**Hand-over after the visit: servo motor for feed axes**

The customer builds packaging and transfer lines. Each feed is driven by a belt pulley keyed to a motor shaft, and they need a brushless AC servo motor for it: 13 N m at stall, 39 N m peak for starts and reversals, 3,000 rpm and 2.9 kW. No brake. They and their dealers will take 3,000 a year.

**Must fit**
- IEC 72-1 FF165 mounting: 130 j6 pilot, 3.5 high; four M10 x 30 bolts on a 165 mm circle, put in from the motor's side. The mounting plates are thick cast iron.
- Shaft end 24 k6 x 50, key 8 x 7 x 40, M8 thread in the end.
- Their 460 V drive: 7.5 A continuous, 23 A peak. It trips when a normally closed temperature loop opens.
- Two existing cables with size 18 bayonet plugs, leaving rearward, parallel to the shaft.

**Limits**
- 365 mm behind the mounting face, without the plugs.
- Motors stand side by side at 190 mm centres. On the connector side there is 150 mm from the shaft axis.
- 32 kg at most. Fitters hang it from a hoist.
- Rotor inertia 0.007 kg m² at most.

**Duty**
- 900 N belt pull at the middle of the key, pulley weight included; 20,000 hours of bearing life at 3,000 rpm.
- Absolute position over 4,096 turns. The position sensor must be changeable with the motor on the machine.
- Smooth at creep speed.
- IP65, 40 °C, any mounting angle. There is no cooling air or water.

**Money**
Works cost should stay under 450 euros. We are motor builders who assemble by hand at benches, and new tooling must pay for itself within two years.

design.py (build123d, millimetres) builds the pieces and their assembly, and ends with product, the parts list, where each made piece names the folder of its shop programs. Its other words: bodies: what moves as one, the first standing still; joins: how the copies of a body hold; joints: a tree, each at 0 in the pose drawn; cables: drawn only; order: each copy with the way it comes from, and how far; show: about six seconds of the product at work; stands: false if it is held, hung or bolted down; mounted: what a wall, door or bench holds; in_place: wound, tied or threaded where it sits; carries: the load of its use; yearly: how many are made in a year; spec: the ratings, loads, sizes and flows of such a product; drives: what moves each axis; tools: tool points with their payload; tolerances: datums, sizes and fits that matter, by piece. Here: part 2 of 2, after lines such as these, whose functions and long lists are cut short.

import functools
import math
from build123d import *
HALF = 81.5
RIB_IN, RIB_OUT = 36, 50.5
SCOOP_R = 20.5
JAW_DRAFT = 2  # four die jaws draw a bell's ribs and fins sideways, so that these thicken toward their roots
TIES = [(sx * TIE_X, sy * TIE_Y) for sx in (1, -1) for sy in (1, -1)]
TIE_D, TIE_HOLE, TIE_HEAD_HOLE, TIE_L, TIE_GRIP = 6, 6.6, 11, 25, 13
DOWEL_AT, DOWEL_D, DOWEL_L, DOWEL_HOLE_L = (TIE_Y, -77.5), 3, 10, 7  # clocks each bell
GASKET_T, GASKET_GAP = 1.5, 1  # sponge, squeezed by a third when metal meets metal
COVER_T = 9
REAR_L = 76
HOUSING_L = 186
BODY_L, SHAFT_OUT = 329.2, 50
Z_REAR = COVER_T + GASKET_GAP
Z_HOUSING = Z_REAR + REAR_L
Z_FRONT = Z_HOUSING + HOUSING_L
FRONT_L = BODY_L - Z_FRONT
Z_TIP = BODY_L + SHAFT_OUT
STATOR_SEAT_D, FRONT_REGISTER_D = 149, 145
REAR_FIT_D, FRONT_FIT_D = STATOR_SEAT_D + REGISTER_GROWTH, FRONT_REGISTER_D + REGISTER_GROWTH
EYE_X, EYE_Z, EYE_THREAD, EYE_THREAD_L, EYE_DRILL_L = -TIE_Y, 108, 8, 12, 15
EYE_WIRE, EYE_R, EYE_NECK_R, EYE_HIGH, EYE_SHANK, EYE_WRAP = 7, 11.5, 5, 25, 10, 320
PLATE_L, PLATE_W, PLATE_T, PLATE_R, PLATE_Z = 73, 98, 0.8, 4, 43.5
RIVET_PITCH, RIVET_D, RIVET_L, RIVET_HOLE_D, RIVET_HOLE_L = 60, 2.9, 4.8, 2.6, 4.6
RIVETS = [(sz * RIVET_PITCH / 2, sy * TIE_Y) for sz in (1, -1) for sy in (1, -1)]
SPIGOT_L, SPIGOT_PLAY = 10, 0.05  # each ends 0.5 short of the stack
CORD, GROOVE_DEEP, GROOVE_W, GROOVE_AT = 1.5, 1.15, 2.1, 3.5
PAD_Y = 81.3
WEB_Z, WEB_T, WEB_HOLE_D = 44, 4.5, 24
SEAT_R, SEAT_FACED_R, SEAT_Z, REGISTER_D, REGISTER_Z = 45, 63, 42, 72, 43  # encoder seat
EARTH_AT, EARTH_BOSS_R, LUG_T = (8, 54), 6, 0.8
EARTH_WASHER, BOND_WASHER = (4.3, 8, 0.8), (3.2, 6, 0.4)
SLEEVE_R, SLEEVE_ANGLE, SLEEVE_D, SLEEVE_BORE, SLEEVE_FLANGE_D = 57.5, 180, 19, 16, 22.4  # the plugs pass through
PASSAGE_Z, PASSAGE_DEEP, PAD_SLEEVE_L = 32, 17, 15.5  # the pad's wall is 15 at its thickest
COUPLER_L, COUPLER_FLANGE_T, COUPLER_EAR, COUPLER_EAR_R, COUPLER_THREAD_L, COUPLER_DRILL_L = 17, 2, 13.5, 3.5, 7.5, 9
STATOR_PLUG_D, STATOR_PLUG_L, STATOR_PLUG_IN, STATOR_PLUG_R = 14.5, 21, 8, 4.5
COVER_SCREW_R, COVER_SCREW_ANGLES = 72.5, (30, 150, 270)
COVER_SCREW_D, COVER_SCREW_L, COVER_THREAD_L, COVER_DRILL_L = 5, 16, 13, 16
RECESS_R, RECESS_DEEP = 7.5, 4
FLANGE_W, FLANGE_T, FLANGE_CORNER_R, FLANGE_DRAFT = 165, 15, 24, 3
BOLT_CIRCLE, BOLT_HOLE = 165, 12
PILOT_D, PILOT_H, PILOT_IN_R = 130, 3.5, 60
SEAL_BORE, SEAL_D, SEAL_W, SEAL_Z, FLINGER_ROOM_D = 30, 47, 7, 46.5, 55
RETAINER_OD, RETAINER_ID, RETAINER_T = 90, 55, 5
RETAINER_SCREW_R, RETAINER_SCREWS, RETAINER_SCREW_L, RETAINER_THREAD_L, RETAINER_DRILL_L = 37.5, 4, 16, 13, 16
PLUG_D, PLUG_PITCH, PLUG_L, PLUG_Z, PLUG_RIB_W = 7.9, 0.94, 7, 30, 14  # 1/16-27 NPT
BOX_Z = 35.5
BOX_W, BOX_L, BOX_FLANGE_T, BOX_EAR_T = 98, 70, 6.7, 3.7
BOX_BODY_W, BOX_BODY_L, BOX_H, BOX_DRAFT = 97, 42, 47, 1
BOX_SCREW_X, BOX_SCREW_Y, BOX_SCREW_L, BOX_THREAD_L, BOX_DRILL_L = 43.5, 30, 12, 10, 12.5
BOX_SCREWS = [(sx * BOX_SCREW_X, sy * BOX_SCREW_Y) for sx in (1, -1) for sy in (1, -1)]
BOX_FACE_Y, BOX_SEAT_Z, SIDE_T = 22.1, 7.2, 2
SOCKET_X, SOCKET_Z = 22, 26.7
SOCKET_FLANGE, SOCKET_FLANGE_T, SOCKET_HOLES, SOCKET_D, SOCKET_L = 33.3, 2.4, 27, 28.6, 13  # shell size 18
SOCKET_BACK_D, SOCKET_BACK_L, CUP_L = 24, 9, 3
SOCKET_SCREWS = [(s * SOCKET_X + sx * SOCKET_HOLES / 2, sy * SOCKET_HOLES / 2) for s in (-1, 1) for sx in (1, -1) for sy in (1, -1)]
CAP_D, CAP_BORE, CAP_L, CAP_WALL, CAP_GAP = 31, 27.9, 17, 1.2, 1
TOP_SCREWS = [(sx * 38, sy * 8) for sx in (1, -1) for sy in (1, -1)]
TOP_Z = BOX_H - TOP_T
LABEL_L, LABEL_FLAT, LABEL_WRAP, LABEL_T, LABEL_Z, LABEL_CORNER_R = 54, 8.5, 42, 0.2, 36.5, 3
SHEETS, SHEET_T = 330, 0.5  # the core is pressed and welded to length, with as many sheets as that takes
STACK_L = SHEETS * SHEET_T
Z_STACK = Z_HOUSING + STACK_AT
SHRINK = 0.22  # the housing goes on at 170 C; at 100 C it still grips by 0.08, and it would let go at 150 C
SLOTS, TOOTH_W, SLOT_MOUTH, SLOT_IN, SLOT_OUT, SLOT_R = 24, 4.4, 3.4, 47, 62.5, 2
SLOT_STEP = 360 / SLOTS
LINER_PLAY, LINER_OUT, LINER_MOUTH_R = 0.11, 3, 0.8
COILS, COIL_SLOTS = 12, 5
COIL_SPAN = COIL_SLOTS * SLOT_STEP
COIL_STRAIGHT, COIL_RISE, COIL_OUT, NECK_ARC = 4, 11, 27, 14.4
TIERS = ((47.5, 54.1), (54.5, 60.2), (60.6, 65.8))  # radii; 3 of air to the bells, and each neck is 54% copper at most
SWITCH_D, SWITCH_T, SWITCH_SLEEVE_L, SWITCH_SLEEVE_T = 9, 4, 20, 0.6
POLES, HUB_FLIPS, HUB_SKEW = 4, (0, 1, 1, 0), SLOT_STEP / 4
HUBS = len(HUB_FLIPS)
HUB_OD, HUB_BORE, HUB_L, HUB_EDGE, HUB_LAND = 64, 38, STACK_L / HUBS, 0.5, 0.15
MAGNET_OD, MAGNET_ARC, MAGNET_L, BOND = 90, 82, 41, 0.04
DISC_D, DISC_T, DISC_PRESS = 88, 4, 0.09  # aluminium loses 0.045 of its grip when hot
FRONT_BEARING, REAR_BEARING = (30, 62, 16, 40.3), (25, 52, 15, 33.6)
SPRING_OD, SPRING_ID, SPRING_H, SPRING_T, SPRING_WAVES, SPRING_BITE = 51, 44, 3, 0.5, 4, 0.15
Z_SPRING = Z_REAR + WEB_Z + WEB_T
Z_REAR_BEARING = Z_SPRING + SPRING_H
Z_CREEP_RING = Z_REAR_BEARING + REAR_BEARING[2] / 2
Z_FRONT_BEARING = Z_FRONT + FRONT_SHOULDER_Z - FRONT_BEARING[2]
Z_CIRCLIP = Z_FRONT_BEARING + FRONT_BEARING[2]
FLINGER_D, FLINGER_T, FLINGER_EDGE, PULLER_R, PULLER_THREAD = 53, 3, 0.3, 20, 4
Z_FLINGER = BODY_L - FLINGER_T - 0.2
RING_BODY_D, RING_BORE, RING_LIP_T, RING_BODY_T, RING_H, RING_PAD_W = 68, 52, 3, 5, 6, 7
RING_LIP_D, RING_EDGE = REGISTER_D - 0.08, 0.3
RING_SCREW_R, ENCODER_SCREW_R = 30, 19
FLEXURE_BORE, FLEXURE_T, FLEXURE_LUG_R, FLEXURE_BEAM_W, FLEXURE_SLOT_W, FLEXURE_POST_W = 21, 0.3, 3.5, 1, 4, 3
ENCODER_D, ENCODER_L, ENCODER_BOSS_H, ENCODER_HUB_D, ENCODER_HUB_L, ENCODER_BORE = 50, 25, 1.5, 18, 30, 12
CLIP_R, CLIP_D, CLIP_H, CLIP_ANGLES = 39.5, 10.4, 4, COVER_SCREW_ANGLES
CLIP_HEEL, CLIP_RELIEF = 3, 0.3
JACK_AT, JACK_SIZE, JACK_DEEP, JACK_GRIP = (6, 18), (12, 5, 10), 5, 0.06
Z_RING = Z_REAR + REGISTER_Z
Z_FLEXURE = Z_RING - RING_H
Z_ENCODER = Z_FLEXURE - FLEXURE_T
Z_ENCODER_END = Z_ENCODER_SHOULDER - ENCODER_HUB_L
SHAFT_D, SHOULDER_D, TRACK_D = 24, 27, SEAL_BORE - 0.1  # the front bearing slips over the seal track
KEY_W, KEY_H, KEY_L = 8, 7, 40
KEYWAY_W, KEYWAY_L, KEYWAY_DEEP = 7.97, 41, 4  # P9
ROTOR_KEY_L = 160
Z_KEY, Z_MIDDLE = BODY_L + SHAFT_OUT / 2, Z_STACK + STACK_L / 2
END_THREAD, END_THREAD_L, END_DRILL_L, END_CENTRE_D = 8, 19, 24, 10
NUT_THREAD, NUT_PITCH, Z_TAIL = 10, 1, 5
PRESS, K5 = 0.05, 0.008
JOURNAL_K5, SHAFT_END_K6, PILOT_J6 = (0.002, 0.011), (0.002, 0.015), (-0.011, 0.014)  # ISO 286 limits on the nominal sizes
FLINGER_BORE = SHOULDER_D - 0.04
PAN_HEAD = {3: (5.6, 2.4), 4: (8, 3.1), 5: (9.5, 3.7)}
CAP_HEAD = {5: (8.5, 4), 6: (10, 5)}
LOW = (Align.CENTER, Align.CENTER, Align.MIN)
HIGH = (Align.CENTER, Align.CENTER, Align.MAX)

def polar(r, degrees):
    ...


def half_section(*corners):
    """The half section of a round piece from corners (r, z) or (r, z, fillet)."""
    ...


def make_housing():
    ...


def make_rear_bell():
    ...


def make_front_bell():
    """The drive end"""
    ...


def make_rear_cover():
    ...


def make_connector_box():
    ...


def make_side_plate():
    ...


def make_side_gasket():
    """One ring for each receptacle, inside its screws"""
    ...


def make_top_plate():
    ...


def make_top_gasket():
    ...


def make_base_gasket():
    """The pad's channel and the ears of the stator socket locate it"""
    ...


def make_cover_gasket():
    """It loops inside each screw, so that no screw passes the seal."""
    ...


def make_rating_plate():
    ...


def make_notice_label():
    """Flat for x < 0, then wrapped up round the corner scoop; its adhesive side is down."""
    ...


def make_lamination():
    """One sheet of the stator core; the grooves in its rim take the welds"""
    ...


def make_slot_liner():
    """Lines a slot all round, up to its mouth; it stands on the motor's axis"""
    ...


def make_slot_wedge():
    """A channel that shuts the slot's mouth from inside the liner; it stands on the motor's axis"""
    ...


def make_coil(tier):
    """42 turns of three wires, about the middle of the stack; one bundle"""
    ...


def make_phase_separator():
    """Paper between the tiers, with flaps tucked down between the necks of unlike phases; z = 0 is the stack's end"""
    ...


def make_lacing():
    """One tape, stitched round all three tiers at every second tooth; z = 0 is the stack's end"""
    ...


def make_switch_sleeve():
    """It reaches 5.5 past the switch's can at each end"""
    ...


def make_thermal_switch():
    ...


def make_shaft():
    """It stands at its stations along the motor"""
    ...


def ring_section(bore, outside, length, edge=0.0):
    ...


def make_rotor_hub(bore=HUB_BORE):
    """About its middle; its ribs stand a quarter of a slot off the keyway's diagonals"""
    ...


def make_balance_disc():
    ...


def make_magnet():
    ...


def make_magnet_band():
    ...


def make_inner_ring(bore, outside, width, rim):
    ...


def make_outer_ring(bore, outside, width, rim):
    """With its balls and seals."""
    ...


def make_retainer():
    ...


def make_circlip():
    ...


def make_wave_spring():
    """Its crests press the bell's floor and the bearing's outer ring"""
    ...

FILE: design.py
def make_shaft_seal():
    """Its back is z = 0; the main lip opens toward the weather, and grease lies between it and the dust lip"""
    a, b, w = SEAL_BORE / 2, SEAL_D / 2, SEAL_W
    with BuildPart() as seal:
        revolve(half_section((b + 0.1, w), (b + 0.1, 0.6), (b - 0.4, 0), (a - 0.15, 0), (a - 0.15, 0.5), (a + 1, 1.4), (a + 1, w - 3), (a - 0.3, w - 1.8), (a - 0.3, w - 1.2), (a + 1, w - 0.4),
                             (a + 3, w - 0.4), (a + 3, 2), (b - 2, 2), (b - 2, w)))
    return seal.part


def make_flinger():
    """It seats on the end of the seal track; two tapped holes take a puller"""
    with BuildPart() as flinger:
        revolve(ring_section(FLINGER_BORE, FLINGER_D, FLINGER_T, FLINGER_EDGE))
        with Locations((0, 0, FLINGER_T)), PolarLocations(PULLER_R, 2):
            Hole(PULLER_THREAD / 2, FLINGER_T)
    return flinger.part


def make_o_ring(bore):
    with BuildPart() as ring:
        Torus((bore + CORD) / 2, CORD / 2)
    return ring.part


def make_key(length):
    with BuildPart() as key:
        with BuildSketch():
            SlotOverall(length, KEY_W)
        extrude(amount=KEY_H)
        chamfer(key.edges().group_by(Axis.Z)[0] + key.edges().group_by(Axis.Z)[-1], 0.3)
    return key.part


def make_encoder_ring():
    """Its lip lies in the bell's register; two pads carry the flexure"""
    lip, body, bore = RING_LIP_D / 2, RING_BODY_D / 2, RING_BORE / 2
    with BuildPart() as ring:
        revolve(half_section((bore, 0), (lip - RING_EDGE, 0), (lip, RING_EDGE), (lip, RING_LIP_T), (body, RING_LIP_T), (body, RING_H), (bore, RING_H)))
        with Locations(*[(s * (RING_PAD_W + REGISTER_D) / 2, 0, RING_BODY_T) for s in (1, -1)]):
            Box(REGISTER_D, REGISTER_D, RING_H, align=LOW, mode=Mode.SUBTRACT)
        with Locations((0, RING_SCREW_R, RING_H), (0, -RING_SCREW_R, RING_H)):
            Hole(1.5, RING_H)
    return ring.part


def flexure_outline():
    """A stiff plate with a slender beam along each edge, and a lug in the middle of each beam."""
    wide, long, w = 2 * ENCODER_SCREW_R + FLEXURE_BEAM_W, 2 * RING_SCREW_R + FLEXURE_BEAM_W, FLEXURE_SLOT_W
    lugs = (0, RING_SCREW_R), (0, -RING_SCREW_R), (ENCODER_SCREW_R, 0), (-ENCODER_SCREW_R, 0)
    with BuildSketch() as sketch:
        RectangleRounded(wide, long, 1)
        with GridLocations(wide - 2 * FLEXURE_BEAM_W - w, 1, 2, 1):
            RectangleRounded(w, long - 2 * (FLEXURE_BEAM_W + w + 2 * FLEXURE_POST_W), 1, mode=Mode.SUBTRACT)
        with GridLocations(1, long - 2 * FLEXURE_BEAM_W - w, 1, 2):
            RectangleRounded(wide - 2 * FLEXURE_POST_W, w, 1, mode=Mode.SUBTRACT)
        with Locations(*lugs):
            Circle(FLEXURE_LUG_R)
            Circle(1.6, mode=Mode.SUBTRACT)
        fillet([v for v in sketch.vertices() if any(abs(math.dist((v.X, v.Y), lug) - FLEXURE_LUG_R) < 0.01 for lug in lugs) and min(abs(v.X), abs(v.Y)) > 1], 0.8)
        Circle(FLEXURE_BORE / 2, mode=Mode.SUBTRACT)
    return sketch.sketch


def make_flexure():
    """Stiff in turning; one pair of beams gives in x at 55 N/mm, the other in y at 100 N/mm, and both along the shaft"""
    with BuildPart() as flexure:
        extrude(flexure_outline(), FLEXURE_T)
    return flexure.part


def make_encoder_body():
    """Its two bosses stand on z = 0, and its socket faces the cover"""
    end = ENCODER_BOSS_H + ENCODER_L
    with BuildPart() as body:
        with Locations((0, 0, ENCODER_BOSS_H)):
            Cylinder(ENCODER_D / 2, ENCODER_L, align=LOW)
        chamfer(body.edges().filter_by(GeomType.CIRCLE), 0.8)
        with Locations((ENCODER_SCREW_R, 0), (-ENCODER_SCREW_R, 0)):
            Cylinder(FLEXURE_LUG_R, ENCODER_BOSS_H, align=LOW)
            Cylinder(1.5, 7, align=LOW, mode=Mode.SUBTRACT)
        Cylinder(ENCODER_HUB_D / 2 + 0.05, end, align=LOW, mode=Mode.SUBTRACT)
        with Locations((-JACK_AT[0], JACK_AT[1], end)):
            add(make_encoder_plug(JACK_GRIP).moved(Pos(0, 0, -JACK_DEEP)), mode=Mode.SUBTRACT)
    return body.part


def make_encoder_hub():
    with BuildPart() as hub:
        revolve(ring_section(ENCODER_BORE, ENCODER_HUB_D, ENCODER_HUB_L, 0.3))
    return hub.part


def make_encoder_plug(less=0.0):
    with BuildPart() as plug:
        Box(JACK_SIZE[0] - less, JACK_SIZE[1] - less, JACK_SIZE[2], align=LOW)
        with Locations((0, -JACK_SIZE[1] / 2)):
            Box(3, 1.6, JACK_SIZE[2], align=LOW)  # key
    return plug.part


def make_servo_clip():
    """Its heel stands on the encoder seat and its nose on the ring's lip, with the screw between them"""
    with BuildPart() as clip:
        Cylinder(CLIP_D / 2, CLIP_H, align=LOW)
        with Locations((-CLIP_R, 0)):
            Cylinder(REGISTER_D / 2 + 0.2, RING_LIP_T - (REGISTER_Z - SEAT_Z), align=LOW, mode=Mode.SUBTRACT)
            Cylinder(CLIP_R + CLIP_HEEL, CLIP_RELIEF, align=LOW, mode=Mode.SUBTRACT)
        Cylinder(1.6, CLIP_H, align=LOW, mode=Mode.SUBTRACT)
    return clip.part


def make_lead_sleeve(wall):
    """A flange at one end and a barb at the other"""
    a, b, flange = SLEEVE_BORE / 2, SLEEVE_D / 2 + 0.2, SLEEVE_FLANGE_D / 2
    with BuildPart() as sleeve:
        revolve(half_section((a, -1.5), (flange, -1.5), (flange, 0), (b, 0), (b, wall), (b + 0.4, wall), (b - 0.5, wall + 1.5), (a, wall + 1.5)))
    return sleeve.part


def make_stator_plug(less=0.0):
    """Its nose is z = 0"""
    r = (STATOR_PLUG_D - less) / 2
    with BuildPart() as plug:
        revolve(half_section((0, 0), (r - 0.5, 0), (r, 0.5), (r, STATOR_PLUG_L), (0, STATOR_PLUG_L)))
        with Locations((0, r, 0.5)):
            Box(2, 1.2, STATOR_PLUG_IN + 2, align=LOW)  # key
    return plug.part


def make_stator_socket():
    """Its flange lies on the pad, and its body fills the passage"""
    with BuildPart() as socket:
        with BuildSketch():
            Circle(SLEEVE_FLANGE_D / 2)
            SlotCenterToCenter(2 * COUPLER_EAR, 2 * COUPLER_EAR_R)
            with GridLocations(2 * COUPLER_EAR, 1, 2, 1):
                Circle(1.6, mode=Mode.SUBTRACT)
        extrude(amount=-COUPLER_FLANGE_T)
        r = SLEEVE_D / 2 - 0.15
        revolve(half_section((0, 0), (r, 0), (r, COUPLER_L - 0.5), (r - 0.5, COUPLER_L), (0, COUPLER_L)))
        add(make_stator_plug(JACK_GRIP).moved(Pos(0, 0, COUPLER_L - STATOR_PLUG_IN)), mode=Mode.SUBTRACT)
    return socket.part


def make_earth_lug():
    with BuildPart() as lug:
        Cylinder(4, LUG_T, align=LOW)
        with Locations((5, 0)):
            Box(6, 4, LUG_T, align=LOW)
        with Locations((10, 0, 2)):
            Cylinder(2, 7, rotation=(0, 90, 0))
        Cylinder(2.15, LUG_T, align=LOW, mode=Mode.SUBTRACT)
    return lug.part


def contacts(count):
    """Places of a receptacle's contacts: one in the middle and the others round it."""
    return [(0, 0), *[polar(8, 90 + 360 * k / (count - 1)) for k in range(count - 1)]]


def make_receptacle(count, pin_d):
    """The back of its flange is z = 0."""
    front = SOCKET_FLANGE_T + SOCKET_L
    with BuildPart() as receptacle:
        with BuildSketch():
            RectangleRounded(SOCKET_FLANGE, SOCKET_FLANGE, 3)
            with GridLocations(SOCKET_HOLES, SOCKET_HOLES, 2, 2):
                Circle(1.6, mode=Mode.SUBTRACT)
        extrude(amount=SOCKET_FLANGE_T)
        revolve(half_section((0, -SOCKET_BACK_L), (SOCKET_BACK_D / 2, -SOCKET_BACK_L), (SOCKET_BACK_D / 2, 0), (SOCKET_D / 2, 0), (SOCKET_D / 2, front - 0.6),
                             (SOCKET_D / 2 - 0.6, front), (SOCKET_BACK_D / 2, front), (SOCKET_BACK_D / 2, front - 10), (0, front - 10)))
        # Bayonet tracks, key, pins and their crimp barrels
        with Locations((0, 0, front)):
            with PolarLocations(SOCKET_D / 2, 3, 30):
                Box(2, 3, 7, align=HIGH, mode=Mode.SUBTRACT)
            with Locations((0, SOCKET_BACK_D / 2, -1)):
                Box(2, 2, 9, align=HIGH)
        with Locations(*[(x, y, -SOCKET_BACK_L - CUP_L) for x, y in contacts(count)]):
            Cylinder(pin_d / 2, CUP_L + SOCKET_BACK_L + front - 3, align=LOW)
    return receptacle.part


def make_shipping_cap():
    r, bore = CAP_D / 2, CAP_BORE / 2
    with BuildPart() as cap:
        revolve(half_section((bore, 0), (r, 0), (r, CAP_L - 1, 4), (4, CAP_L), (2.5, CAP_L - 0.4), (0, CAP_L), (0, CAP_L - CAP_WALL - 0.4), (4, CAP_L - CAP_WALL - 0.4),
                             (bore, CAP_L - 1 - CAP_WALL, 2.8)))
    return cap.part


def make_lifting_eye():
    """A bent-wire eye bolt; its shank points to -z from the housing's face."""
    swing = math.degrees(math.acos(EYE_NECK_R / (EYE_NECK_R + EYE_R)))
    neck = EYE_HIGH - (EYE_NECK_R + EYE_R) * math.sin(math.radians(swing))
    with BuildPart() as eye:
        with BuildLine(Plane.XZ) as wire:
            Line((0, 0), (0, neck))
            bend = JernArc((0, neck), (0, 1), EYE_NECK_R, swing)
            JernArc(bend @ 1, bend % 1, EYE_R, -EYE_WRAP)
        with BuildSketch():
            Circle(EYE_WIRE / 2)
        sweep(path=wire.line)
        with Locations((0, 0, -EYE_SHANK)):
            Cylinder(EYE_THREAD / 2, EYE_SHANK + 7, align=LOW)
    return eye.part


def make_nut(d, flats, height):
    with BuildPart() as nut:
        with BuildSketch():
            RegularPolygon(flats / 2, 6, major_radius=False)
        extrude(amount=height)
        r, c = flats / 2, 0.1 * d
        revolve(half_section((d / 2, 0), (r, 0), (r + 2 * c, 1.5 * c), (r + 2 * c, height - 1.5 * c), (r, height), (d / 2, height)), mode=Mode.INTERSECT)
    return nut.part


def make_washer(bore, outside, thickness):
    with BuildPart() as washer:
        revolve(ring_section(bore, outside, thickness))
    return washer.part


def make_lock_nut():
    with BuildPart() as nut:
        add(make_nut(NUT_THREAD, 16, 8.4))
        revolve(half_section((NUT_THREAD / 2, 8.4), (7.5, 8.4), (7.5, 11.4, 1.5), (NUT_THREAD / 2, 11.4)))
    return nut.part


def shank_corners(d, length):
    return (0, -length), (0.38 * d, -length), (d / 2, 0.12 * d - length), (d / 2, 0)


def make_pan_screw(d, length):
    head, high = PAN_HEAD[d]
    with BuildPart() as screw:
        revolve(half_section(*shank_corners(d, length), (head / 2, 0), (head / 2, 0.62 * high, 0.3 * high), (0.22 * head, high), (0, high)))
        with BuildSketch(Plane.XY.offset(high)):
            Rectangle(0.55 * head, 0.14 * head)
            Rectangle(0.14 * head, 0.55 * head)
        extrude(amount=-0.6 * high, mode=Mode.SUBTRACT)
    return screw.part


def make_cap_screw(d, length):
    head, socket = CAP_HEAD[d]
    with BuildPart() as screw:
        revolve(half_section(*shank_corners(d, length), (head / 2, 0), (head / 2, 0.9 * d), (head / 2 - 0.1 * d, d), (0, d)))
        with BuildSketch(Plane.XY.offset(d)):
            RegularPolygon(socket / 2, 6, major_radius=False)
        extrude(amount=-0.55 * d, mode=Mode.SUBTRACT)
    return screw.part


def make_drive_rivet():
    with BuildPart() as rivet:
        revolve(half_section(*shank_corners(RIVET_D, RIVET_L), (2.7, 0), (2.7, 2, 1.7), (0, 2)))
    return rivet.part


def make_dowel(d, length):
    with BuildPart() as dowel:
        Cylinder(d / 2, length, align=LOW)
        chamfer(dowel.edges().filter_by(GeomType.CIRCLE), d / 10)
    return dowel.part


def make_inspection_plug():
    with BuildPart() as plug:
        Cylinder(PLUG_D / 2, PLUG_L, align=HIGH)
        with BuildSketch():
            RegularPolygon(2, 6, major_radius=False)
        extrude(amount=-4, mode=Mode.SUBTRACT)
    return plug.part


# The motor is bolted up by its flange with the box hanging down; the heads of the top plate's screws are its lowest points.
AXIS_HEIGHT = PAD_Y + BOX_H + BOND_WASHER[2] + PAN_HEAD[3][1]
MOTOR = Pos(0, 0, AXIS_HEIGHT) * Rot(0, 0, 90) * Rot(-90, 0, 0)
SQUEEZE = (GASKET_T - GASKET_GAP) / 2
REARWARD = Rot(0, 180, 0)
BOX = Location((0, PAD_Y, Z_REAR + BOX_Z), (-90, 0, 0))
SIDE = BOX * Plane((0, BOX_FACE_Y, SOCKET_Z), x_dir=(-1, 0, 0), z_dir=(0, 1, 0)).location
POWER, FEEDBACK = (SIDE * Pos(s * SOCKET_X, 0, SIDE_T) for s in (1, -1))
RATING = Location((-HALF, 0, Z_HOUSING + PLATE_Z), (0, -90, 0))
EYE = Location((EYE_X, HALF, Z_HOUSING + EYE_Z), (-90, 0, 0))
LABEL_TOUCH = Vector(-RIB_OUT - SCOOP_R, RIB_OUT + SCOOP_R, Z_REAR + LABEL_Z) + Vector(*polar(SCOOP_R, JAW_DRAFT))
LABEL = Plane(LABEL_TOUCH, x_dir=polar(1, JAW_DRAFT - 90), z_dir=polar(-1, JAW_DRAFT)).location
Z_TURNS = Z_STACK - COIL_OUT
Z_JACK = Z_ENCODER - ENCODER_BOSS_H - ENCODER_L + JACK_DEEP
Z_SEAT = Z_REAR + SEAT_Z
COUPLER = Location((-SOCKET_X, PAD_Y - GASKET_GAP, Z_REAR + PASSAGE_Z), (90, 0, 0))
LUG_ANGLE = 240
SWITCHES = ((TIERS[1][1], 7.5 * SLOT_STEP), (TIERS[0][1], 9.5 * SLOT_STEP))  # radius and angle: each lies on two tiers, so that all three phases are watched
MAGNETS = [(p * 360 / POLES + HUB_SKEW * (1 - 2 * flip), Z_STACK + (k + 0.5) * HUB_L) for k, flip in enumerate(HUB_FLIPS) for p in range(POLES)]


def at(x=0.0, y=0.0, z=0.0, turn=0.0):
    """A place in the motor's frame."""
    return MOTOR * Location((x, y, z), (0, 0, turn))


def on_switch(k):
    return at(*polar(*SWITCHES[k]), Z_TURNS, SWITCHES[k][1]) * REARWARD


if __name__ == "__main__":
    lamination, liner, wedge, separator, lacing = make_lamination(), make_slot_liner(), make_slot_wedge(), make_phase_separator(), make_lacing()
    inner_coil, coil, outer_coil = (make_coil(tier) for tier in range(len(TIERS)))
    switch, switch_sleeve, side_gasket, earth_washer, bond_washer = make_thermal_switch(), make_switch_sleeve(), make_side_gasket(), make_washer(*EARTH_WASHER), make_washer(*BOND_WASHER)
    hub, disc, magnet, clip, cap = make_rotor_hub(), make_balance_disc(), make_magnet(), make_servo_clip(), make_shipping_cap()
    tie_bolt, retainer_screw, dowel, rivet, plug = make_cap_screw(TIE_D, TIE_L), make_cap_screw(5, RETAINER_SCREW_L), make_dowel(DOWEL_D, DOWEL_L), make_drive_rivet(), make_inspection_plug()
    stack_ends = at(z=Z_STACK) * Rot(0, 180, 0) * Rot(0, 0, SLOT_STEP), at(z=Z_STACK + STACK_L)
    m3x5, m3x6, m3x8, m3x10, m4x12, m5x16 = (make_pan_screw(*size) for size in ((3, 5), (3, 6), (3, 8), (3, 10), (4, BOX_SCREW_L), (COVER_SCREW_D, COVER_SCREW_L)))
    assembly = Compound(children=[
        at(z=Z_HOUSING) * make_housing(),  # Housing-1
        at(z=Z_REAR) * make_rear_bell(),  # Rear bell-1
        at(z=Z_FRONT) * make_front_bell(),  # Front bell-1
        at() * make_rear_cover(),  # Rear cover-1
        at(z=COVER_T - SQUEEZE) * make_cover_gasket(),  # Cover gasket-1
        *[at(*polar(COVER_SCREW_R, a), RECESS_DEEP) * REARWARD * m5x16 for a in COVER_SCREW_ANGLES],  # Cover screw
        *[at(x, y, Z_HOUSING - TIE_GRIP) * REARWARD * tie_bolt for x, y in TIES],  # Bell bolt
        *[at(x, y, Z_FRONT + TIE_GRIP) * tie_bolt for x, y in TIES],  # Bell bolt
        *[at(*DOWEL_AT, z - DOWEL_L / 2) * dowel for z in (Z_HOUSING, Z_FRONT)],  # Dowel
        at(z=Z_HOUSING + GROOVE_AT) * make_o_ring(STATOR_SEAT_D - 2 * CORD),  # Rear O-ring-1
        at(z=Z_FRONT - GROOVE_AT) * make_o_ring(FRONT_REGISTER_D - 2 * CORD),  # Front O-ring-1
        *[at(z=Z_FRONT + PLUG_Z, turn=a) * Pos(0, HALF - 1) * Rot(-90, 0, 0) * plug for a in (0, 180)],  # Inspection plug
        *[at(z=Z_STACK + k * SHEET_T) * lamination for k in range(SHEETS)],  # Lamination
        *[at(z=Z_STACK - LINER_OUT, turn=k * SLOT_STEP) * liner for k in range(SLOTS)],  # Slot liner
        *[at(z=Z_STACK - LINER_OUT, turn=k * SLOT_STEP) * wedge for k in range(SLOTS)],  # Slot wedge
        *[at(z=Z_MIDDLE, turn=k * 360 / COILS) * inner_coil for k in range(0, COILS, 3)],  # Inner coil
        *[at(z=Z_MIDDLE, turn=k * 360 / COILS) * coil for k in range(1, COILS, 3)],  # Coil
        *[at(z=Z_MIDDLE, turn=k * 360 / COILS) * outer_coil for k in range(2, COILS, 3)],  # Outer coil
        *[end * separator for end in stack_ends],  # Phase separator
        *[end * lacing for end in stack_ends],  # Lacing
        *[on_switch(k) * switch_sleeve for k in range(2)],  # Switch sleeve
        *[on_switch(k) * Pos(0, 0, SWITCH_SLEEVE_T) * switch for k in range(2)],  # Thermal switch
        at() * make_shaft(),  # Shaft-1
        at(0, KEYWAY_DEEP - HUB_BORE / 2, Z_MIDDLE) * Rot(90, 0, 90) * make_key(ROTOR_KEY_L),  # Rotor key-1
        *[at(z=Z_STACK + (k + 0.5) * HUB_L) * Rot(0, 180 * flip, 0) * hub for k, flip in enumerate(HUB_FLIPS)],  # Rotor hub
        *[at(z=z) * disc for z in (Z_STACK - DISC_T, Z_STACK + STACK_L)],  # Balance disc
        *[at(z=z - MAGNET_L / 2, turn=angle) * magnet for angle, z in MAGNETS],  # Magnet
        at(z=Z_STACK) * make_magnet_band(),  # Magnet band-1
        at(z=Z_FRONT_BEARING) * make_inner_ring(*FRONT_BEARING),  # Front bearing inner ring-1
        at(z=Z_FRONT_BEARING) * make_outer_ring(*FRONT_BEARING),  # Front bearing outer ring-1
        at(z=Z_REAR_BEARING) * make_inner_ring(*REAR_BEARING),  # Rear bearing inner ring-1
        at(z=Z_REAR_BEARING) * make_outer_ring(*REAR_BEARING),  # Rear bearing outer ring-1
        at(z=Z_FRONT_BEARING - RETAINER_T) * make_retainer(),  # Bearing retainer-1
        *[at(*polar(RETAINER_SCREW_R, 45 + 90 * k), Z_FRONT_BEARING - RETAINER_T) * REARWARD * retainer_screw for k in range(RETAINER_SCREWS)],  # Retainer screw
        at(z=Z_CIRCLIP) * make_circlip(),  # Circlip-1
        at(z=Z_SPRING - SPRING_BITE) * make_wave_spring(),  # Wave spring-1
        at(z=Z_CREEP_RING) * make_o_ring(REAR_BEARING[1]),  # Bearing O-ring-1
        at(z=Z_FRONT + SEAL_Z) * make_shaft_seal(),  # Shaft seal-1
        at(z=Z_FLINGER) * make_flinger(),  # Flinger-1
        at(0, KEYWAY_DEEP - SHAFT_D / 2, Z_KEY) * Rot(90, 0, 90) * make_key(KEY_L),  # Key-1
        at(z=Z_RING) * REARWARD * make_encoder_ring(),  # Encoder ring-1
        at(z=Z_FLEXURE) * REARWARD * make_flexure(),  # Flexure-1
        at(z=Z_ENCODER) * REARWARD * make_encoder_body(),  # Encoder body-1
        at(z=Z_ENCODER_END) * make_encoder_hub(),  # Encoder hub-1
        *[at(s * ENCODER_SCREW_R, 0, Z_FLEXURE) * m3x5 for s in (1, -1)],  # Flexure screw
        *[at(0, s * RING_SCREW_R, Z_ENCODER) * REARWARD * m3x5 for s in (1, -1)],  # Flexure screw
        *[at(*polar(CLIP_R, a), Z_SEAT, a) * Rot(180, 0, 0) * clip for a in CLIP_ANGLES],  # Servo clip
        *[at(*polar(CLIP_R, a), Z_SEAT - CLIP_H) * REARWARD * m3x10 for a in CLIP_ANGLES],  # Clip screw
        at(z=Z_ENCODER_END) * REARWARD * make_lock_nut(),  # Encoder nut-1
        at(*JACK_AT, Z_JACK) * REARWARD * make_encoder_plug(),  # Encoder plug-1
        at(*polar(SLEEVE_R, SLEEVE_ANGLE), Z_REAR + WEB_Z) * make_lead_sleeve(WEB_T),  # Lead sleeve-1
        MOTOR * COUPLER * Pos(2 * SOCKET_X, 0) * make_lead_sleeve(PAD_SLEEVE_L),  # Pad sleeve-1
        MOTOR * COUPLER * make_stator_socket(),  # Stator socket-1
        *[MOTOR * COUPLER * Pos(s * COUPLER_EAR, 0, -COUPLER_FLANGE_T) * REARWARD * m3x8 for s in (1, -1)],  # Socket screw
        MOTOR * COUPLER * Pos(0, 0, COUPLER_L - STATOR_PLUG_IN) * make_stator_plug(),  # Stator plug-1
        at(*EARTH_AT, Z_SEAT, LUG_ANGLE) * Rot(180, 0, 0) * make_earth_lug(),  # Earth lug-1
        at(*EARTH_AT, Z_SEAT - LUG_T) * REARWARD * earth_washer,  # Earth washer-1
        at(*EARTH_AT, Z_SEAT - LUG_T - EARTH_WASHER[2]) * REARWARD * make_pan_screw(4, 8),  # Earth screw-1
        MOTOR * BOX * make_connector_box(),  # Connector box-1
        MOTOR * BOX * Pos(0, 0, SQUEEZE - GASKET_T) * make_base_gasket(),  # Base gasket-1
        MOTOR * BOX * Pos(*BOX_SCREWS[1], BOX_EAR_T) * earth_washer,  # Earth washer-2
        *[MOTOR * BOX * Pos(x, y, BOX_EAR_T + EARTH_WASHER[2] * (k == 1)) * m4x12 for k, (x, y) in enumerate(BOX_SCREWS)],  # Box screw
        MOTOR * BOX * Pos(0, 0, TOP_Z + SQUEEZE - GASKET_T) * make_top_gasket(),  # Top gasket-1
        MOTOR * BOX * Pos(0, 0, TOP_Z) * make_top_plate(),  # Top plate-1
        MOTOR * BOX * Pos(*TOP_SCREWS[1], BOX_H) * bond_washer,  # Bonding washer-1
        *[MOTOR * BOX * Pos(x, y, BOX_H + BOND_WASHER[2] * (k == 1)) * m3x6 for k, (x, y) in enumerate(TOP_SCREWS)],  # Top screw
        *[MOTOR * SIDE * Pos(s * SOCKET_X, 0, SQUEEZE - GASKET_T) * side_gasket for s in (1, -1)],  # Side gasket
        MOTOR * SIDE * make_side_plate(),  # Side plate-1
        MOTOR * POWER * make_receptacle(8, 2.4),  # Power receptacle-1
        MOTOR * FEEDBACK * make_receptacle(11, 1.6),  # Feedback receptacle-1
        MOTOR * SIDE * Pos(*SOCKET_SCREWS[-1], SIDE_T + SOCKET_FLANGE_T) * bond_washer,  # Bonding washer-2
        *[MOTOR * SIDE * Pos(*place, SIDE_T + SOCKET_FLANGE_T + BOND_WASHER[2] * (place == SOCKET_SCREWS[-1])) * m3x8 for place in SOCKET_SCREWS],  # Receptacle screw
        *[MOTOR * socket * Pos(0, 0, SOCKET_FLANGE_T + CAP_GAP) * cap for socket in (POWER, FEEDBACK)],  # Shipping cap
        MOTOR * RATING * make_rating_plate(),  # Rating plate-1
        *[MOTOR * RATING * Pos(x, y, PLATE_T) * rivet for x, y in RIVETS],  # Drive rivet
        MOTOR * LABEL * make_notice_label(),  # Notice label-1
        MOTOR * EYE * make_lifting_eye(),  # Lifting eye-1
        MOTOR * EYE * make_nut(EYE_THREAD, 13, 4),  # Eye nut-1
    ])


def world(x, y, z):
    return [round(-z, 2), round(x, 2), round(AXIS_HEIGHT - y, 2)]


def way(x, y, z):
    return [round(-z, 3), round(x, 3), round(-y, 3)]


def copies(name, last, first=1):
    return [f"{name}-{k}" for k in range(first, last + 1)]


def put(names, source, travel):
    return {"put": [names] if isinstance(names, str) else names, "from": source, "travel": travel}


def cable(d, finish, *stations):
    return {"d": d, "finish": finish, "through": [["frame", world(*point), way(*heading)] for point, heading in stations]}


def round_turns(r, angle, z, sense=1):
    """A station of a wire that runs round over the rear end turns."""
    return (*polar(r, angle), z), (*polar(sense, angle + 90), 0)


def elbow(corner, into, out, r):
    """Three stations on a quarter circle round a corner."""
    corner, into, out = Vector(corner), Vector(into), Vector(out)
    return (corner - into * r, into), (corner + (out - into) * r * (1 - math.sqrt(0.5)), (into + out).normalized()), (corner + out * r, out)


def to_contact(socket, count, k, start, bend):
    """From a point on the pad down into the box, and round into a receptacle's contact."""
    x, y, z = (socket * Pos(*contacts(count)[k], -SOCKET_BACK_L - CUP_L)).position
    return (start, (0, 1, 0)), *[station for station in elbow((x, y, z + bend), (0, 1, 0), (0, 0, -1), bend) if station[0].Y > PAD_Y + 12]


def pin_of(place, along):
    """A point on the line of one contact of the stator's plug and socket."""
    return (COUPLER * Pos(*place, along)).position


def to_plug(place, z, sense, bend):
    """Off the end turns, through the lead sleeve, and in a loop across the encoder's chamber to the plug."""
    x, y = -SLEEVE_R + place[0], place[1]
    tail = pin_of(place, PLUG_TAIL)
    level = tail.Z - LOOP_DROP
    middle = Vector((x + tail.X) / 2, (LOOP_Y + tail.Y) / 2 - place[0] / 2, level + LOOP_DROP / 2)
    return (*elbow((x, y, z), (0, -sense, 0), (0, 0, -1), bend), *elbow((x, y, level), (0, 0, -1), (0, 1, 0), LOOP_Y - y), (middle, Vector(6, 2, 1).normalized()), (tail, (0, 1, 0)))


POWER_WIRE, LINK_WIRE, SWITCH_WIRE, FEEDBACK_CABLE = 2.6, 2, 1.6, 4.5
PLUG_TAIL, LOOP_Y, LOOP_DROP = COUPLER_L - STATOR_PLUG_IN + STATOR_PLUG_L, 14, 6
PHASES = ((6, 330, 3, "brown"), (4, 270, 0, "black"), (5, 210, 6, "grey"))  # for each tier: first coil, angle in the plug, receptacle contact, colour
THERMAL_PINS, EARTH_PIN, STAR_ANGLE = ((150, 5), (90, 4)), (30, 2), 93
Z_SWITCH = Z_TURNS - SWITCH_SLEEVE_T - SWITCH_T / 2

def wiring():
    leads, star, z_link, z_lead = [], [], Z_TURNS - LINK_WIRE / 2, Z_TURNS - POWER_WIRE / 2
    for (first, angle, _, colour), tier in zip(PHASES, TIERS):
        r, gap = sum(tier) / 2, first * 360 / COILS + COIL_SPAN + SLOT_STEP / 2
        leads.append(cable(POWER_WIRE, f"{colour} rubber", *to_plug(polar(STATOR_PLUG_R, angle), z_lead, -1, 8)))
        leads += [cable(LINK_WIRE, "beige plastic", *[round_turns(r, gap + 90 * k + a, z_link) for a in (-6, 6)]) for k in range(POLES - 1)]
        star.append(((*polar(r, STAR_ANGLE), z_link), (*polar(1, STAR_ANGLE), 0)))
    leads += [cable(LINK_WIRE, "beige plastic", a, b) for a, b in zip(star, star[1:])]
    (r0, a0), (r1, a1) = SWITCHES
    rim, mouth = (math.degrees(half / r0) for half in (SWITCH_D / 2, SWITCH_SLEEVE_L / 2))
    leads.append(cable(SWITCH_WIRE, "white rubber", *[round_turns(r, a, Z_SWITCH) for r, a in ((r0 - 2, a0 + rim), (r0 - 2, a0 + mouth), (r1 + 2, a1 - mouth), (r1 + 2, a1 - rim))]))
    starts = ((r0 + 1, a0 + rim), (r0 + 2, a0 + mouth), (r0 + 2, a1), (r0 + 2, a1 + 2 * mouth)), ((r1, a1 + rim), (r1 + 1, a1 + mouth))
    for start, (angle, _) in zip(starts, THERMAL_PINS):
        leads.append(cable(SWITCH_WIRE, "white rubber", *[round_turns(r, a, Z_SWITCH) for r, a in start], *to_plug(polar(STATOR_PLUG_R, angle), Z_SWITCH, 1, 6)))
    barrel, tail = Vector(*EARTH_AT, Z_SEAT - 2) + Vector(*polar(13.5, LUG_ANGLE)), pin_of(polar(STATOR_PLUG_R, EARTH_PIN[0]), PLUG_TAIL)
    leads.append(cable(POWER_WIRE, "green rubber", (barrel, (*polar(1, LUG_ANGLE), 0)), (tail + Vector(10, -13, 3.5), (-1, 0, -0.3)), (tail, (0, 1, 0))))
    cores = [*[(POWER_WIRE, *phase[1:]) for phase in PHASES], *[(SWITCH_WIRE, *pin, "white") for pin in THERMAL_PINS], (POWER_WIRE, *EARTH_PIN, "green")]
    for d, angle, contact, colour in cores:
        leads.append(cable(d, f"{colour} rubber", *to_contact(POWER, 8, contact, pin_of(polar(STATOR_PLUG_R, angle), -COUPLER_FLANGE_T), 12 if colour == "green" else 8.5)))
    jack = (JACK_AT[0], JACK_AT[1] + JACK_SIZE[1] / 2, Z_JACK - JACK_SIZE[2] + 2.4)
    passage = [(SOCKET_X, PAD_Y + h, Z_REAR + PASSAGE_Z + 5) for h in (-PAD_SLEEVE_L - 3, 0)]
    leads.append(cable(FEEDBACK_CABLE, "black rubber", (jack, (0, 1, 0)), (passage[0], (0, 1, 0)), *to_contact(FEEDBACK, 11, 0, passage[1], 14)))
    return leads


def made(folder, material, finish, **more):
    return {"folder": folder, "material": material, "finish": finish, **more}


def bought(name, material, finish, grams, **more):
    return {"bought": name, "material": material, "finish": finish, "grams": grams, **more}


def thread(male, d, pitch, start, end):
    return {"male": male, "d": d, "pitch": pitch, "from": start, "to": end}


def band(d, z, size):
    """The tolerance of a diameter on the motor's axis."""
    return {"at": [d / 2, 0, z], "size": size, "position": 0.03}


def shaft_band(nominal, z, limits):
    """ISO limits on a seat of the shaft, which is drawn K5 over its nominal size."""
    return band(nominal + K5, z, [round(limit - K5, 3) for limit in limits])


BLACK = "#26262a paint"
ENCODER = "multi-turn absolute sin/cos encoder 1024 lines 4096 turns 12 V 1 W, 50 mm, hollow shaft 12"
BEARING_6206 = "ball bearing 6206-2RS2 C3 30x62x16, greased for 150 C"  # 2RS2: fluoroelastomer lips on both sides
BEARING_6205 = "ball bearing 6205-2RS2 C3 25x52x15, greased for 150 C"
FROM_REAR, FROM_FRONT, FROM_BOX, FROM_FINS, FROM_PLATE = [1, 0, 0], [-1, 0, 0], [0, 0, -1], [0, 0, 1], [0, -1, 0]
SHEET_COPIES = copies("Lamination", SHEETS)
SPIGOT_LANDS = (GROOVE_AT - GROOVE_W, GROOVE_AT + GROOVE_W)
COIL_COPIES = [f"{name}-{k + 1}" for k in range(POLES) for name in ("Inner coil", "Coil", "Outer coil")]
WIRE = "enamelled copper wire class H, inverter grade, 3 x 0.67 mm, 42 turns, wound in place"
COUPLING = "keyed round crimp connector, 3 + PE at 630 V 23 A and 2 shrouded signal contacts, latching"
TURNING = ["Shaft-1", "Rotor key-1", *copies("Rotor hub", HUBS), *copies("Balance disc", 2), *copies("Magnet", HUBS * POLES), "Magnet band-1", "Front bearing inner ring-1",
           "Rear bearing inner ring-1", "Circlip-1", "Flinger-1", "Key-1", "Encoder hub-1", "Encoder nut-1"]

product = {
    "name": "Brushless AC servo motor, 13 N m, 460 V",
    "yearly": 3000,
    "pieces": {
        "Housing": made("housing", "aluminium 6063-T6", BLACK),
        "Rear bell": made("rear_bell", "aluminium A356", BLACK),  # the foundry delivers both castings in the T6 temper
        "Front bell": made("front_bell", "aluminium A356", BLACK),
        "Rear cover": made("rear_cover", "aluminium A380", BLACK),
        "Connector box": made("connector_box", "aluminium A380", BLACK),
        "Side plate": made("side_plate", "aluminium 5052-H32", BLACK),
        "Top plate": made("top_plate", "aluminium 5052-H32", BLACK),
        "Cover gasket": made("cover_gasket", "foam", "black rubber"),  # every gasket is closed-cell silicone sponge
        "Base gasket": made("base_gasket", "foam", "black rubber"),
        "Side gasket": made("side_gasket", "foam", "black rubber"),
        "Top gasket": made("top_gasket", "foam", "black rubber"),
        "Rating plate": made("rating_plate", "aluminium 5052-H32", "#aaa592 paint"),
        "Notice label": made("notice_label", "PET", "white plastic"),
        "Lamination": made("lamination", "electrical steel M400-50A", "steel"),
        "Slot liner": made("slot_liner", "PPSU", "#e8e0c8 plastic"),
        "Slot wedge": made("slot_wedge", "PPSU", "#9a7b3c plastic"),
        "Shaft": made("shaft", "steel C45", "steel", threads=[thread(False, END_THREAD, 1.25, [0, 0, Z_TIP], [0, 0, Z_TIP - END_THREAD_L])]),
        "Rotor hub": made("rotor_hub", "sintered steel", "steel"),
        "Balance disc": made("balance_disc", "aluminium 6061-T6", "aluminium"),
        "Bearing retainer": made("bearing_retainer", "mild steel S235", "zinc steel"),
        "Flinger": made("flinger", "stainless steel 420", "stainless steel"),
        "Encoder ring": made("encoder_ring", "aluminium 6061-T6", "aluminium"),
        "Flexure": made("flexure", "stainless spring steel 301", "stainless steel"),
        "Inner coil": bought(WIRE, "copper", "copper", 210),
        "Coil": bought(WIRE, "copper", "copper", 216),
        "Outer coil": bought(WIRE, "copper", "copper", 222),
        "Phase separator": bought("aramid and polyester insulating paper 0.4, class H, wound in place", "aramid paper", "#e8e0c8 plastic", 6, flexible=True),
        "Lacing": bought("glass lacing tape 2 x 0.4, class H, tied in place", "glass fibre", "#d8c89a plastic", 2),
        "Switch sleeve": bought("silicone and glass insulating sleeving, class H, wall 0.6, tested at 4 kV", "silicone", "#b8482e rubber", 0.5),
        "Thermal switch": bought("thermal switch normally closed 155 C, 115 V 1 A, with PTFE leads for 600 V", "steel", "stainless steel", 2),
        "Magnet": bought("ferrite arc magnet 90 x 64 x 41, 82 degrees, oriented diametrally, remanence 0.43 T, coercivity 400 kA/m", "ferrite", "#3c3c40 plastic", 143),
        "Magnet band": bought("glass banding tape in epoxy, wound in place", "glass fibre epoxy", "#b9c48c plastic", 33),
        "Front bearing inner ring": bought(BEARING_6206, "bearing steel 100Cr6", "steel", 65),
        "Front bearing outer ring": bought(BEARING_6206, "bearing steel 100Cr6", "steel", 135),
        "Rear bearing inner ring": bought(BEARING_6205, "bearing steel 100Cr6", "steel", 43),
        "Rear bearing outer ring": bought(BEARING_6205, "bearing steel 100Cr6", "steel", 87),
        "Circlip": bought("circlip DIN 471 30x1.5", "spring steel", "blackened steel", 3, flexible=True),
        "Wave spring": bought("wave spring washer 51 x 44, free height 4.5, 160 N at 3", "spring steel", "blackened steel", 3, flexible=True),
        "Shaft seal": bought("radial shaft seal DIN 3760 AS 30x47x7 FKM", "rubber FKM", "#5a3226 rubber", 12),
        "Rear O-ring": {"bought": f"ORING {STATOR_SEAT_D - 2 * CORD:g}x{CORD}", "material": "rubber FKM"},
        "Front O-ring": {"bought": f"ORING {FRONT_REGISTER_D - 2 * CORD:g}x{CORD}", "material": "rubber FKM"},
        "Bearing O-ring": {"bought": f"ORING {REAR_BEARING[1]}x{CORD}", "material": "rubber FKM"},
        "Rotor key": bought("key steel DIN 6880 8x7, 160 long with round ends", "steel C45", "steel", 69),
        "Key": bought("parallel key DIN 6885 A 8x7x40", "steel C45", "steel", 16),
        "Encoder body": bought(ENCODER, "aluminium", "aluminium", 110, threads=[thread(False, 3, 0.5, [s * ENCODER_SCREW_R, 0, 0], [s * ENCODER_SCREW_R, 0, 7]) for s in (1, -1)]),
        "Encoder hub": bought(ENCODER, "stainless steel 303", "stainless steel", 33),
        "Encoder plug": bought("keyed 8-way crimp plug, 1.5 mm pitch", "PA6", "white plastic", 1),
        "Encoder nut": {"bought": "ISO10511 M10x1"},
        "Servo clip": bought("servo mounting cleat for M3", "stainless steel 303", "stainless steel", 2),
        "Lead sleeve": bought("silicone grommet 19 x 16, for a wall of 4.5", "silicone", "#b8482e rubber", 1),
        "Pad sleeve": bought("silicone sleeve grommet 19 x 16, 17 long", "silicone", "#b8482e rubber", 2),
        "Stator plug": bought(f"cable plug of a {COUPLING}", "PA6-GF30 V0", "white plastic", 7),
        "Stator socket": bought(f"flange socket of a {COUPLING}", "PA6-GF30 V0", "white plastic", 9),
        "Earth lug": bought("earth ring terminal M4, 1.5 mm2", "copper", "tin", 1),
        "Power receptacle": bought("bayonet flange receptacle size 18, 8 crimp pins, 600 V 23 A, earth pin bonded to the shell, with an O-ring in its bare flange", "aluminium", BLACK, 38),
        "Feedback receptacle": bought("bayonet flange receptacle size 18, 11 crimp pins, 250 V 5 A, with an O-ring in its bare flange", "aluminium", BLACK, 34),
        "Shipping cap": bought("soft vinyl shipping cap 28 x 16", "TPE", "#a81822 plastic", 3),
        "Lifting eye": bought("wire eye bolt M8, working load 55 kg", "steel C45", BLACK, 29, threads=[thread(True, EYE_THREAD, 1.25, [0, 0, 7], [0, 0, -EYE_SHANK])]),
        "Eye nut": {"bought": "ISO4035 M8", "finish": BLACK},
        "Inspection plug": bought("socket pipe plug 1/16-27 NPT", "mild steel S235", BLACK, 2, threads=[thread(True, PLUG_D, PLUG_PITCH, [0, 0, 0], [0, 0, -PLUG_L])]),  # the thread tapers and is sealed
        "Drive rivet": bought("round head drive rivet, type U No. 4 x 4.8, cuts its own flutes", "stainless steel 304", "stainless steel", 0.5,
                              threads=[thread(True, RIVET_D, -1, [0, 0, 0], [0, 0, -RIVET_L])]),
        "Dowel": {"bought": f"ISO2338 {DOWEL_D}x{DOWEL_L}"},
        "Earth washer": bought("serrated lock washer DIN 6798 A4.3", "spring steel", "zinc steel", 0.2),
        "Bonding washer": bought("serrated lock washer DIN 6798 A3.2", "spring steel", "blackened steel", 0.06),
        "Bell bolt": {"bought": f"ISO4762 M{TIE_D}x{TIE_L}", "finish": "blackened steel"},
        "Retainer screw": {"bought": f"ISO4762 M5x{RETAINER_SCREW_L}"},
        "Cover screw": {"bought": f"ISO7045 M{COVER_SCREW_D}x{COVER_SCREW_L}", "finish": BLACK},
        "Box screw": {"bought": f"ISO7045 M4x{BOX_SCREW_L}", "finish": BLACK},
        "Receptacle screw": {"bought": "ISO7045 M3x8", "finish": BLACK},
        "Socket screw": {"bought": "ISO7045 M3x8"},
        "Top screw": {"bought": "ISO7045 M3x6", "finish": BLACK},
        "Clip screw": {"bought": "ISO7045 M3x10"},
        "Flexure screw": {"bought": "ISO7045 M3x5"},
        "Earth screw": {"bought": "ISO7045 M4x8"},
    },
    "tolerances": {  # the shrink fit, the spigots, the press fits of bearings and flinger, and the IEC 72-1 pilot and shaft end
        "Housing": {"features": [band(STATOR_SEAT_D, HOUSING_L / 2, "JS7"), band(FRONT_REGISTER_D, HOUSING_L - SPIGOT_L / 2, "JS7")]},
        "Lamination": {"features": [band(STATOR_SEAT_D + SHRINK, SHEET_T / 2, "js6")]},
        "Rear bell": {"features": [band(REAR_FIT_D - SPIGOT_PLAY, REAR_L + z, "js7") for z in SPIGOT_LANDS]},
        "Front bell": {"features": [*[band(FRONT_FIT_D - SPIGOT_PLAY, -z, "js7") for z in SPIGOT_LANDS], band(PILOT_D, FRONT_L + PILOT_H / 2, list(PILOT_J6))]},
        "Shaft": {"features": [*[shaft_band(bore, z + width / 2, JOURNAL_K5) for (bore, _, width, _), z in ((FRONT_BEARING, Z_FRONT_BEARING), (REAR_BEARING, Z_REAR_BEARING))],
                               shaft_band(SHAFT_D, Z_KEY, SHAFT_END_K6)]},
        "Flinger": {"features": [band(FLINGER_BORE, FLINGER_T / 2, "JS7")]},
    },
    "bodies": {"frame": ["Housing-1"], "rotor": TURNING},
    "joins": [
        *[[a, b, "weld"] for a, b in zip(SHEET_COPIES, SHEET_COPIES[1:])],  # TIG seams along the grooves in the rim
        *[[sheet, "Housing-1", "press"] for sheet in SHEET_COPIES],  # the housing is shrunk on hot
        *[[name, SHEET_COPIES[0], "glue"] for name in copies("Slot liner", SLOTS)],  # varnish bonds liners, wedges and coils to all that they touch
        *[[f"Slot wedge-{(2 * k + side) % SLOTS + 1}", name, "glue"] for k, name in enumerate(COIL_COPIES) for side in (0, COIL_SLOTS)],
        *[[name, f"Slot liner-{2 * k + 1}", "glue"] for k, name in enumerate(COIL_COPIES)],
        *[[name, "Coil-1", "glue"] for name in copies("Phase separator", 2)],
        *[[name, "Outer coil-1", "tie"] for name in copies("Lacing", 2)],
        ["Switch sleeve-1", "Outer coil-1", "glue"],
        ["Switch sleeve-2", "Inner coil-2", "glue"],
        *[[f"Thermal switch-{k}", f"Switch sleeve-{k}", "glue"] for k in (1, 2)],
        *[[name, "Shaft-1", "press"] for name in (*copies("Rotor hub", HUBS), *copies("Balance disc", 2), "Front bearing inner ring-1", "Rear bearing inner ring-1", "Flinger-1", "Key-1")],
        *[[f"Magnet-{k + 1}", f"Rotor hub-{k // POLES + 1}", "glue"] for k in range(HUBS * POLES)],
        ["Balance disc-1", "Rotor hub-1", "glue"],
        ["Balance disc-2", f"Rotor hub-{HUBS}", "glue"],
        *[["Magnet band-1", name, "glue"] for name in copies("Magnet", HUBS * POLES)],
        ["Circlip-1", "Shaft-1", "snap"],
        ["Shaft seal-1", "Front bell-1", "press"],
        *[[name, "Rear bell-1", "press"] for name in ("Lead sleeve-1", "Pad sleeve-1")],
        ["Stator plug-1", "Stator socket-1", "press"],
        ["Encoder plug-1", "Encoder body-1", "press"],
        ["Shipping cap-1", "Power receptacle-1", "press"],
        ["Shipping cap-2", "Feedback receptacle-1", "press"],
        *[[name, "Housing-1", "press"] for name in copies("Dowel", 2)],
        ["Notice label-1", "Rear bell-1", "glue"],
    ],
    "joints": [{"name": "shaft", "type": "hinge", "on": "frame", "moves": "rotor", "at": world(0, 0, BODY_L), "axis": FROM_FRONT}],
    # Direct drive: 168 turns a phase give 140 V at 1000 rpm, 2.96 ohm and 28 mH between lines, and 1.92 N m an ampere when hot; the rotor has 0.0058 kg m2.
    # At 3000 rpm and 460 V the warm motor still gives 28 N m.
    "drives": [{"joint": "shaft", "by": ["Coil-1", "Magnet-1"], "rated": 13, "peak": 39, "speed": 18000, "brake": False}],
    "tools": [{"on": "Shaft-1", "at": world(0, 0, Z_KEY), "payload_kg": 5}],
    # U (brown), V (black) and W (grey) enter the inner, middle and outer tier at the lead sleeve; this sequence turns the shaft clockwise, seen from the drive end.
    # In a string each coil is connected against the last, and the first coil of W against the first coils of U and V; links and star joint are sleeved. A coil's two ends are drawn as one place
    # Earth: 1.5 mm2 from the power receptacle's earth pin and shell, by the leading contact of the stator's plug, to its own screw on a bare boss of the rear bell.
    # Box, plates and receptacles meet the bell and each other on faces that are masked from paint; box, top plate and power receptacle each have a serrated washer too.
    # Thermal loop: 24 V, 1 A at most, from the power receptacle by the same plug through both sleeved switches in series; when it opens, the drive trips. Stop button and contactor are the drive's.
    # Encoder: 12 V, 80 mA, sine, cosine and RS-485 in one shielded eight-wire cable from the feedback receptacle to the keyed plug.
    "cables": wiring(),
    "order": [
        {"group": "rotor", "steps": [
            {"put": ["Shaft-1"]},
            put("Balance disc-2", FROM_REAR, 265),
            put("Rotor key-1", FROM_FINS, 15),
            *[put(name, FROM_REAR, 265) for name in reversed(copies("Rotor hub", HUBS))],
            *[put(f"Magnet-{k + 1}", way(*polar(1, angle), 0), 30) for k, (angle, _) in enumerate(MAGNETS)],
            put("Balance disc-1", FROM_REAR, 95),
            {"put": ["Magnet band-1"], "in_place": "wound"},  # the rotor is then balanced to G2.5 by drilling its discs, and magnetised
            put(["Rear bearing inner ring-1", "Rear bearing outer ring-1"], FROM_REAR, 75),
        ]},
        {"group": "drive end", "steps": [
            {"put": ["Front bell-1"]},
            put("Front O-ring-1", FROM_REAR, 12),
            put(["Front bearing inner ring-1", "Front bearing outer ring-1"], FROM_REAR, 55),
            put("Bearing retainer-1", FROM_REAR, 40),
            put(copies("Retainer screw", RETAINER_SCREWS), FROM_REAR, 50),
            put("@rotor", FROM_REAR, 125),  # a sleeve through the bell's throat backs the inner ring
            put("Circlip-1", FROM_FRONT, 75),
        ]},
        {"group": "encoder", "steps": [
            {"put": ["Encoder body-1", "Encoder hub-1"]},
            put("Flexure-1", FROM_FRONT, 10),
            put(copies("Flexure screw", 2), FROM_FRONT, 10),
            put("Encoder ring-1", FROM_FRONT, 10),
            put(copies("Flexure screw", 4, 3), FROM_REAR, 40),
        ]},
        {"group": "rear end", "steps": [
            {"put": ["Rear bell-1"]},
            put("Rear O-ring-1", FROM_FRONT, 12),
            put("Lead sleeve-1", FROM_REAR, 55),
            put("Pad sleeve-1", FROM_BOX, 22),
            put("Wave spring-1", FROM_FRONT, 40),
            put("Bearing O-ring-1", FROM_FRONT, 30),
        ]},
        {"put": SHEET_COPIES[:1]},
        *[put(sheet, FROM_FRONT, 3) for sheet in SHEET_COPIES[1:]],
        put(copies("Slot liner", SLOTS), FROM_FRONT, 172),
        put(copies("Slot wedge", SLOTS), FROM_FRONT, 172),  # the inserter draws each phase in together with its wedges
        {"put": copies("Outer coil", POLES), "in_place": "wound"},
        {"put": copies("Phase separator", 2), "in_place": "wound"},
        {"put": copies("Coil", POLES), "in_place": "wound"},
        {"put": copies("Inner coil", POLES), "in_place": "wound"},
        {"put": copies("Lacing", 2), "in_place": "tied"},
        *[{"group": f"switch {k + 1}", "steps": [{"put": [f"Switch sleeve-{k + 1}"]}, put(f"Thermal switch-{k + 1}", way(*polar(1, angle + 90), 0), 16)]} for k, (_, angle) in enumerate(SWITCHES)],
        *[put(f"@switch {k}", FROM_REAR, 10) for k in (1, 2)],
        put("Housing-1", FROM_FRONT, 205),  # the nest holds the stator with its leads under the middle of the rating plate's side, within 5 degrees, where the lead sleeve comes
        put("Dowel-1", FROM_REAR, 30),
        put("Dowel-2", FROM_FRONT, 30),
        put("@drive end", FROM_FRONT, 290),
        put(copies("Bell bolt", 8, 5), FROM_FRONT, 75),
        put("@rear end", FROM_REAR, 95),
        put(copies("Bell bolt", 4), FROM_REAR, 95),
        put("Shaft seal-1", FROM_FRONT, 65),
        put("Flinger-1", FROM_FRONT, 60),
        put("Inspection plug-1", FROM_BOX, 12),
        put("Inspection plug-2", FROM_FINS, 12),
        put("@encoder", FROM_REAR, 50),
        put("Encoder nut-1", FROM_REAR, 22),
        put(copies("Servo clip", 3), FROM_REAR, 48),
        put(copies("Clip screw", 3), FROM_REAR, 55),
        put("Encoder plug-1", FROM_REAR, 20),
        put("Stator socket-1", FROM_BOX, 22),
        put(copies("Socket screw", 2), FROM_BOX, 15),
        {"put": ["Stator plug-1"], "path": [way(0, -STATOR_PLUG_IN - 1, 0), way(0, 0, -45)]},
        put("Earth lug-1", FROM_REAR, 48),
        put("Earth washer-1", FROM_REAR, 48),
        put("Earth screw-1", FROM_REAR, 55),
        put("Base gasket-1", FROM_BOX, 10),
        put("Connector box-1", FROM_BOX, 20),
        put("Earth washer-2", FROM_BOX, 50),
        put(copies("Box screw", 4), FROM_BOX, 60),
        put(copies("Side gasket", 2), FROM_REAR, 20),
        put("Side plate-1", FROM_REAR, 20),
        put(["Power receptacle-1", "Feedback receptacle-1"], FROM_REAR, 30),
        put("Bonding washer-2", FROM_REAR, 30),
        put(copies("Receptacle screw", 8), FROM_REAR, 30),
        put("Top gasket-1", FROM_BOX, 10),
        put("Top plate-1", FROM_BOX, 10),
        put("Bonding washer-1", FROM_BOX, 10),
        put(copies("Top screw", 4), FROM_BOX, 15),
        put("Cover gasket-1", FROM_REAR, 15),
        put("Rear cover-1", FROM_REAR, 20),
        put(copies("Cover screw", 3), FROM_REAR, 25),
        put("Rating plate-1", FROM_PLATE, 10),
        put(copies("Drive rivet", 4), FROM_PLATE, 10),
        put("Notice label-1", way(-0.8, 0.6, 0), 40),
        {"group": "eye", "steps": [{"put": ["Lifting eye-1"]}, put("Eye nut-1", FROM_FINS, 20)]},
        put("@eye", FROM_BOX, 20),
        put("Key-1", FROM_FINS, 80),
        put(copies("Shipping cap", 2), FROM_REAR, 20),
    ],
    "show": [
        {"move": {"shaft": 90}, "seconds": 0.7},
        {"move": {"shaft": 180}, "seconds": 0.7},
        {"move": {"shaft": -180}, "seconds": 1.4},
        {"move": {"shaft": 1080}, "seconds": 3.2, "steady": True},
    ],
    "carries": [{"on": ["Shaft-1"], "newtons": 900}],
    "stands": False,
    "mounted": ["Front bell-1"],
    "spec": {
        "grams": 27700,
        "size": [Z_TIP, FLANGE_W, None],
        "mates": [["Front bell-1", f"PCD {BOLT_CIRCLE}"], ["Shaft-1", f"M{END_THREAD}"]],
        "volts": 460,
        "watts": 2900,
        "ip": 65,
        "loads": [{"joint": "shaft", "newton_metres": 39}, {"on": "Shaft-1", "newtons": 900, "way": [0, 0, -1], "at": world(0, 0, Z_KEY)}],
    },
}
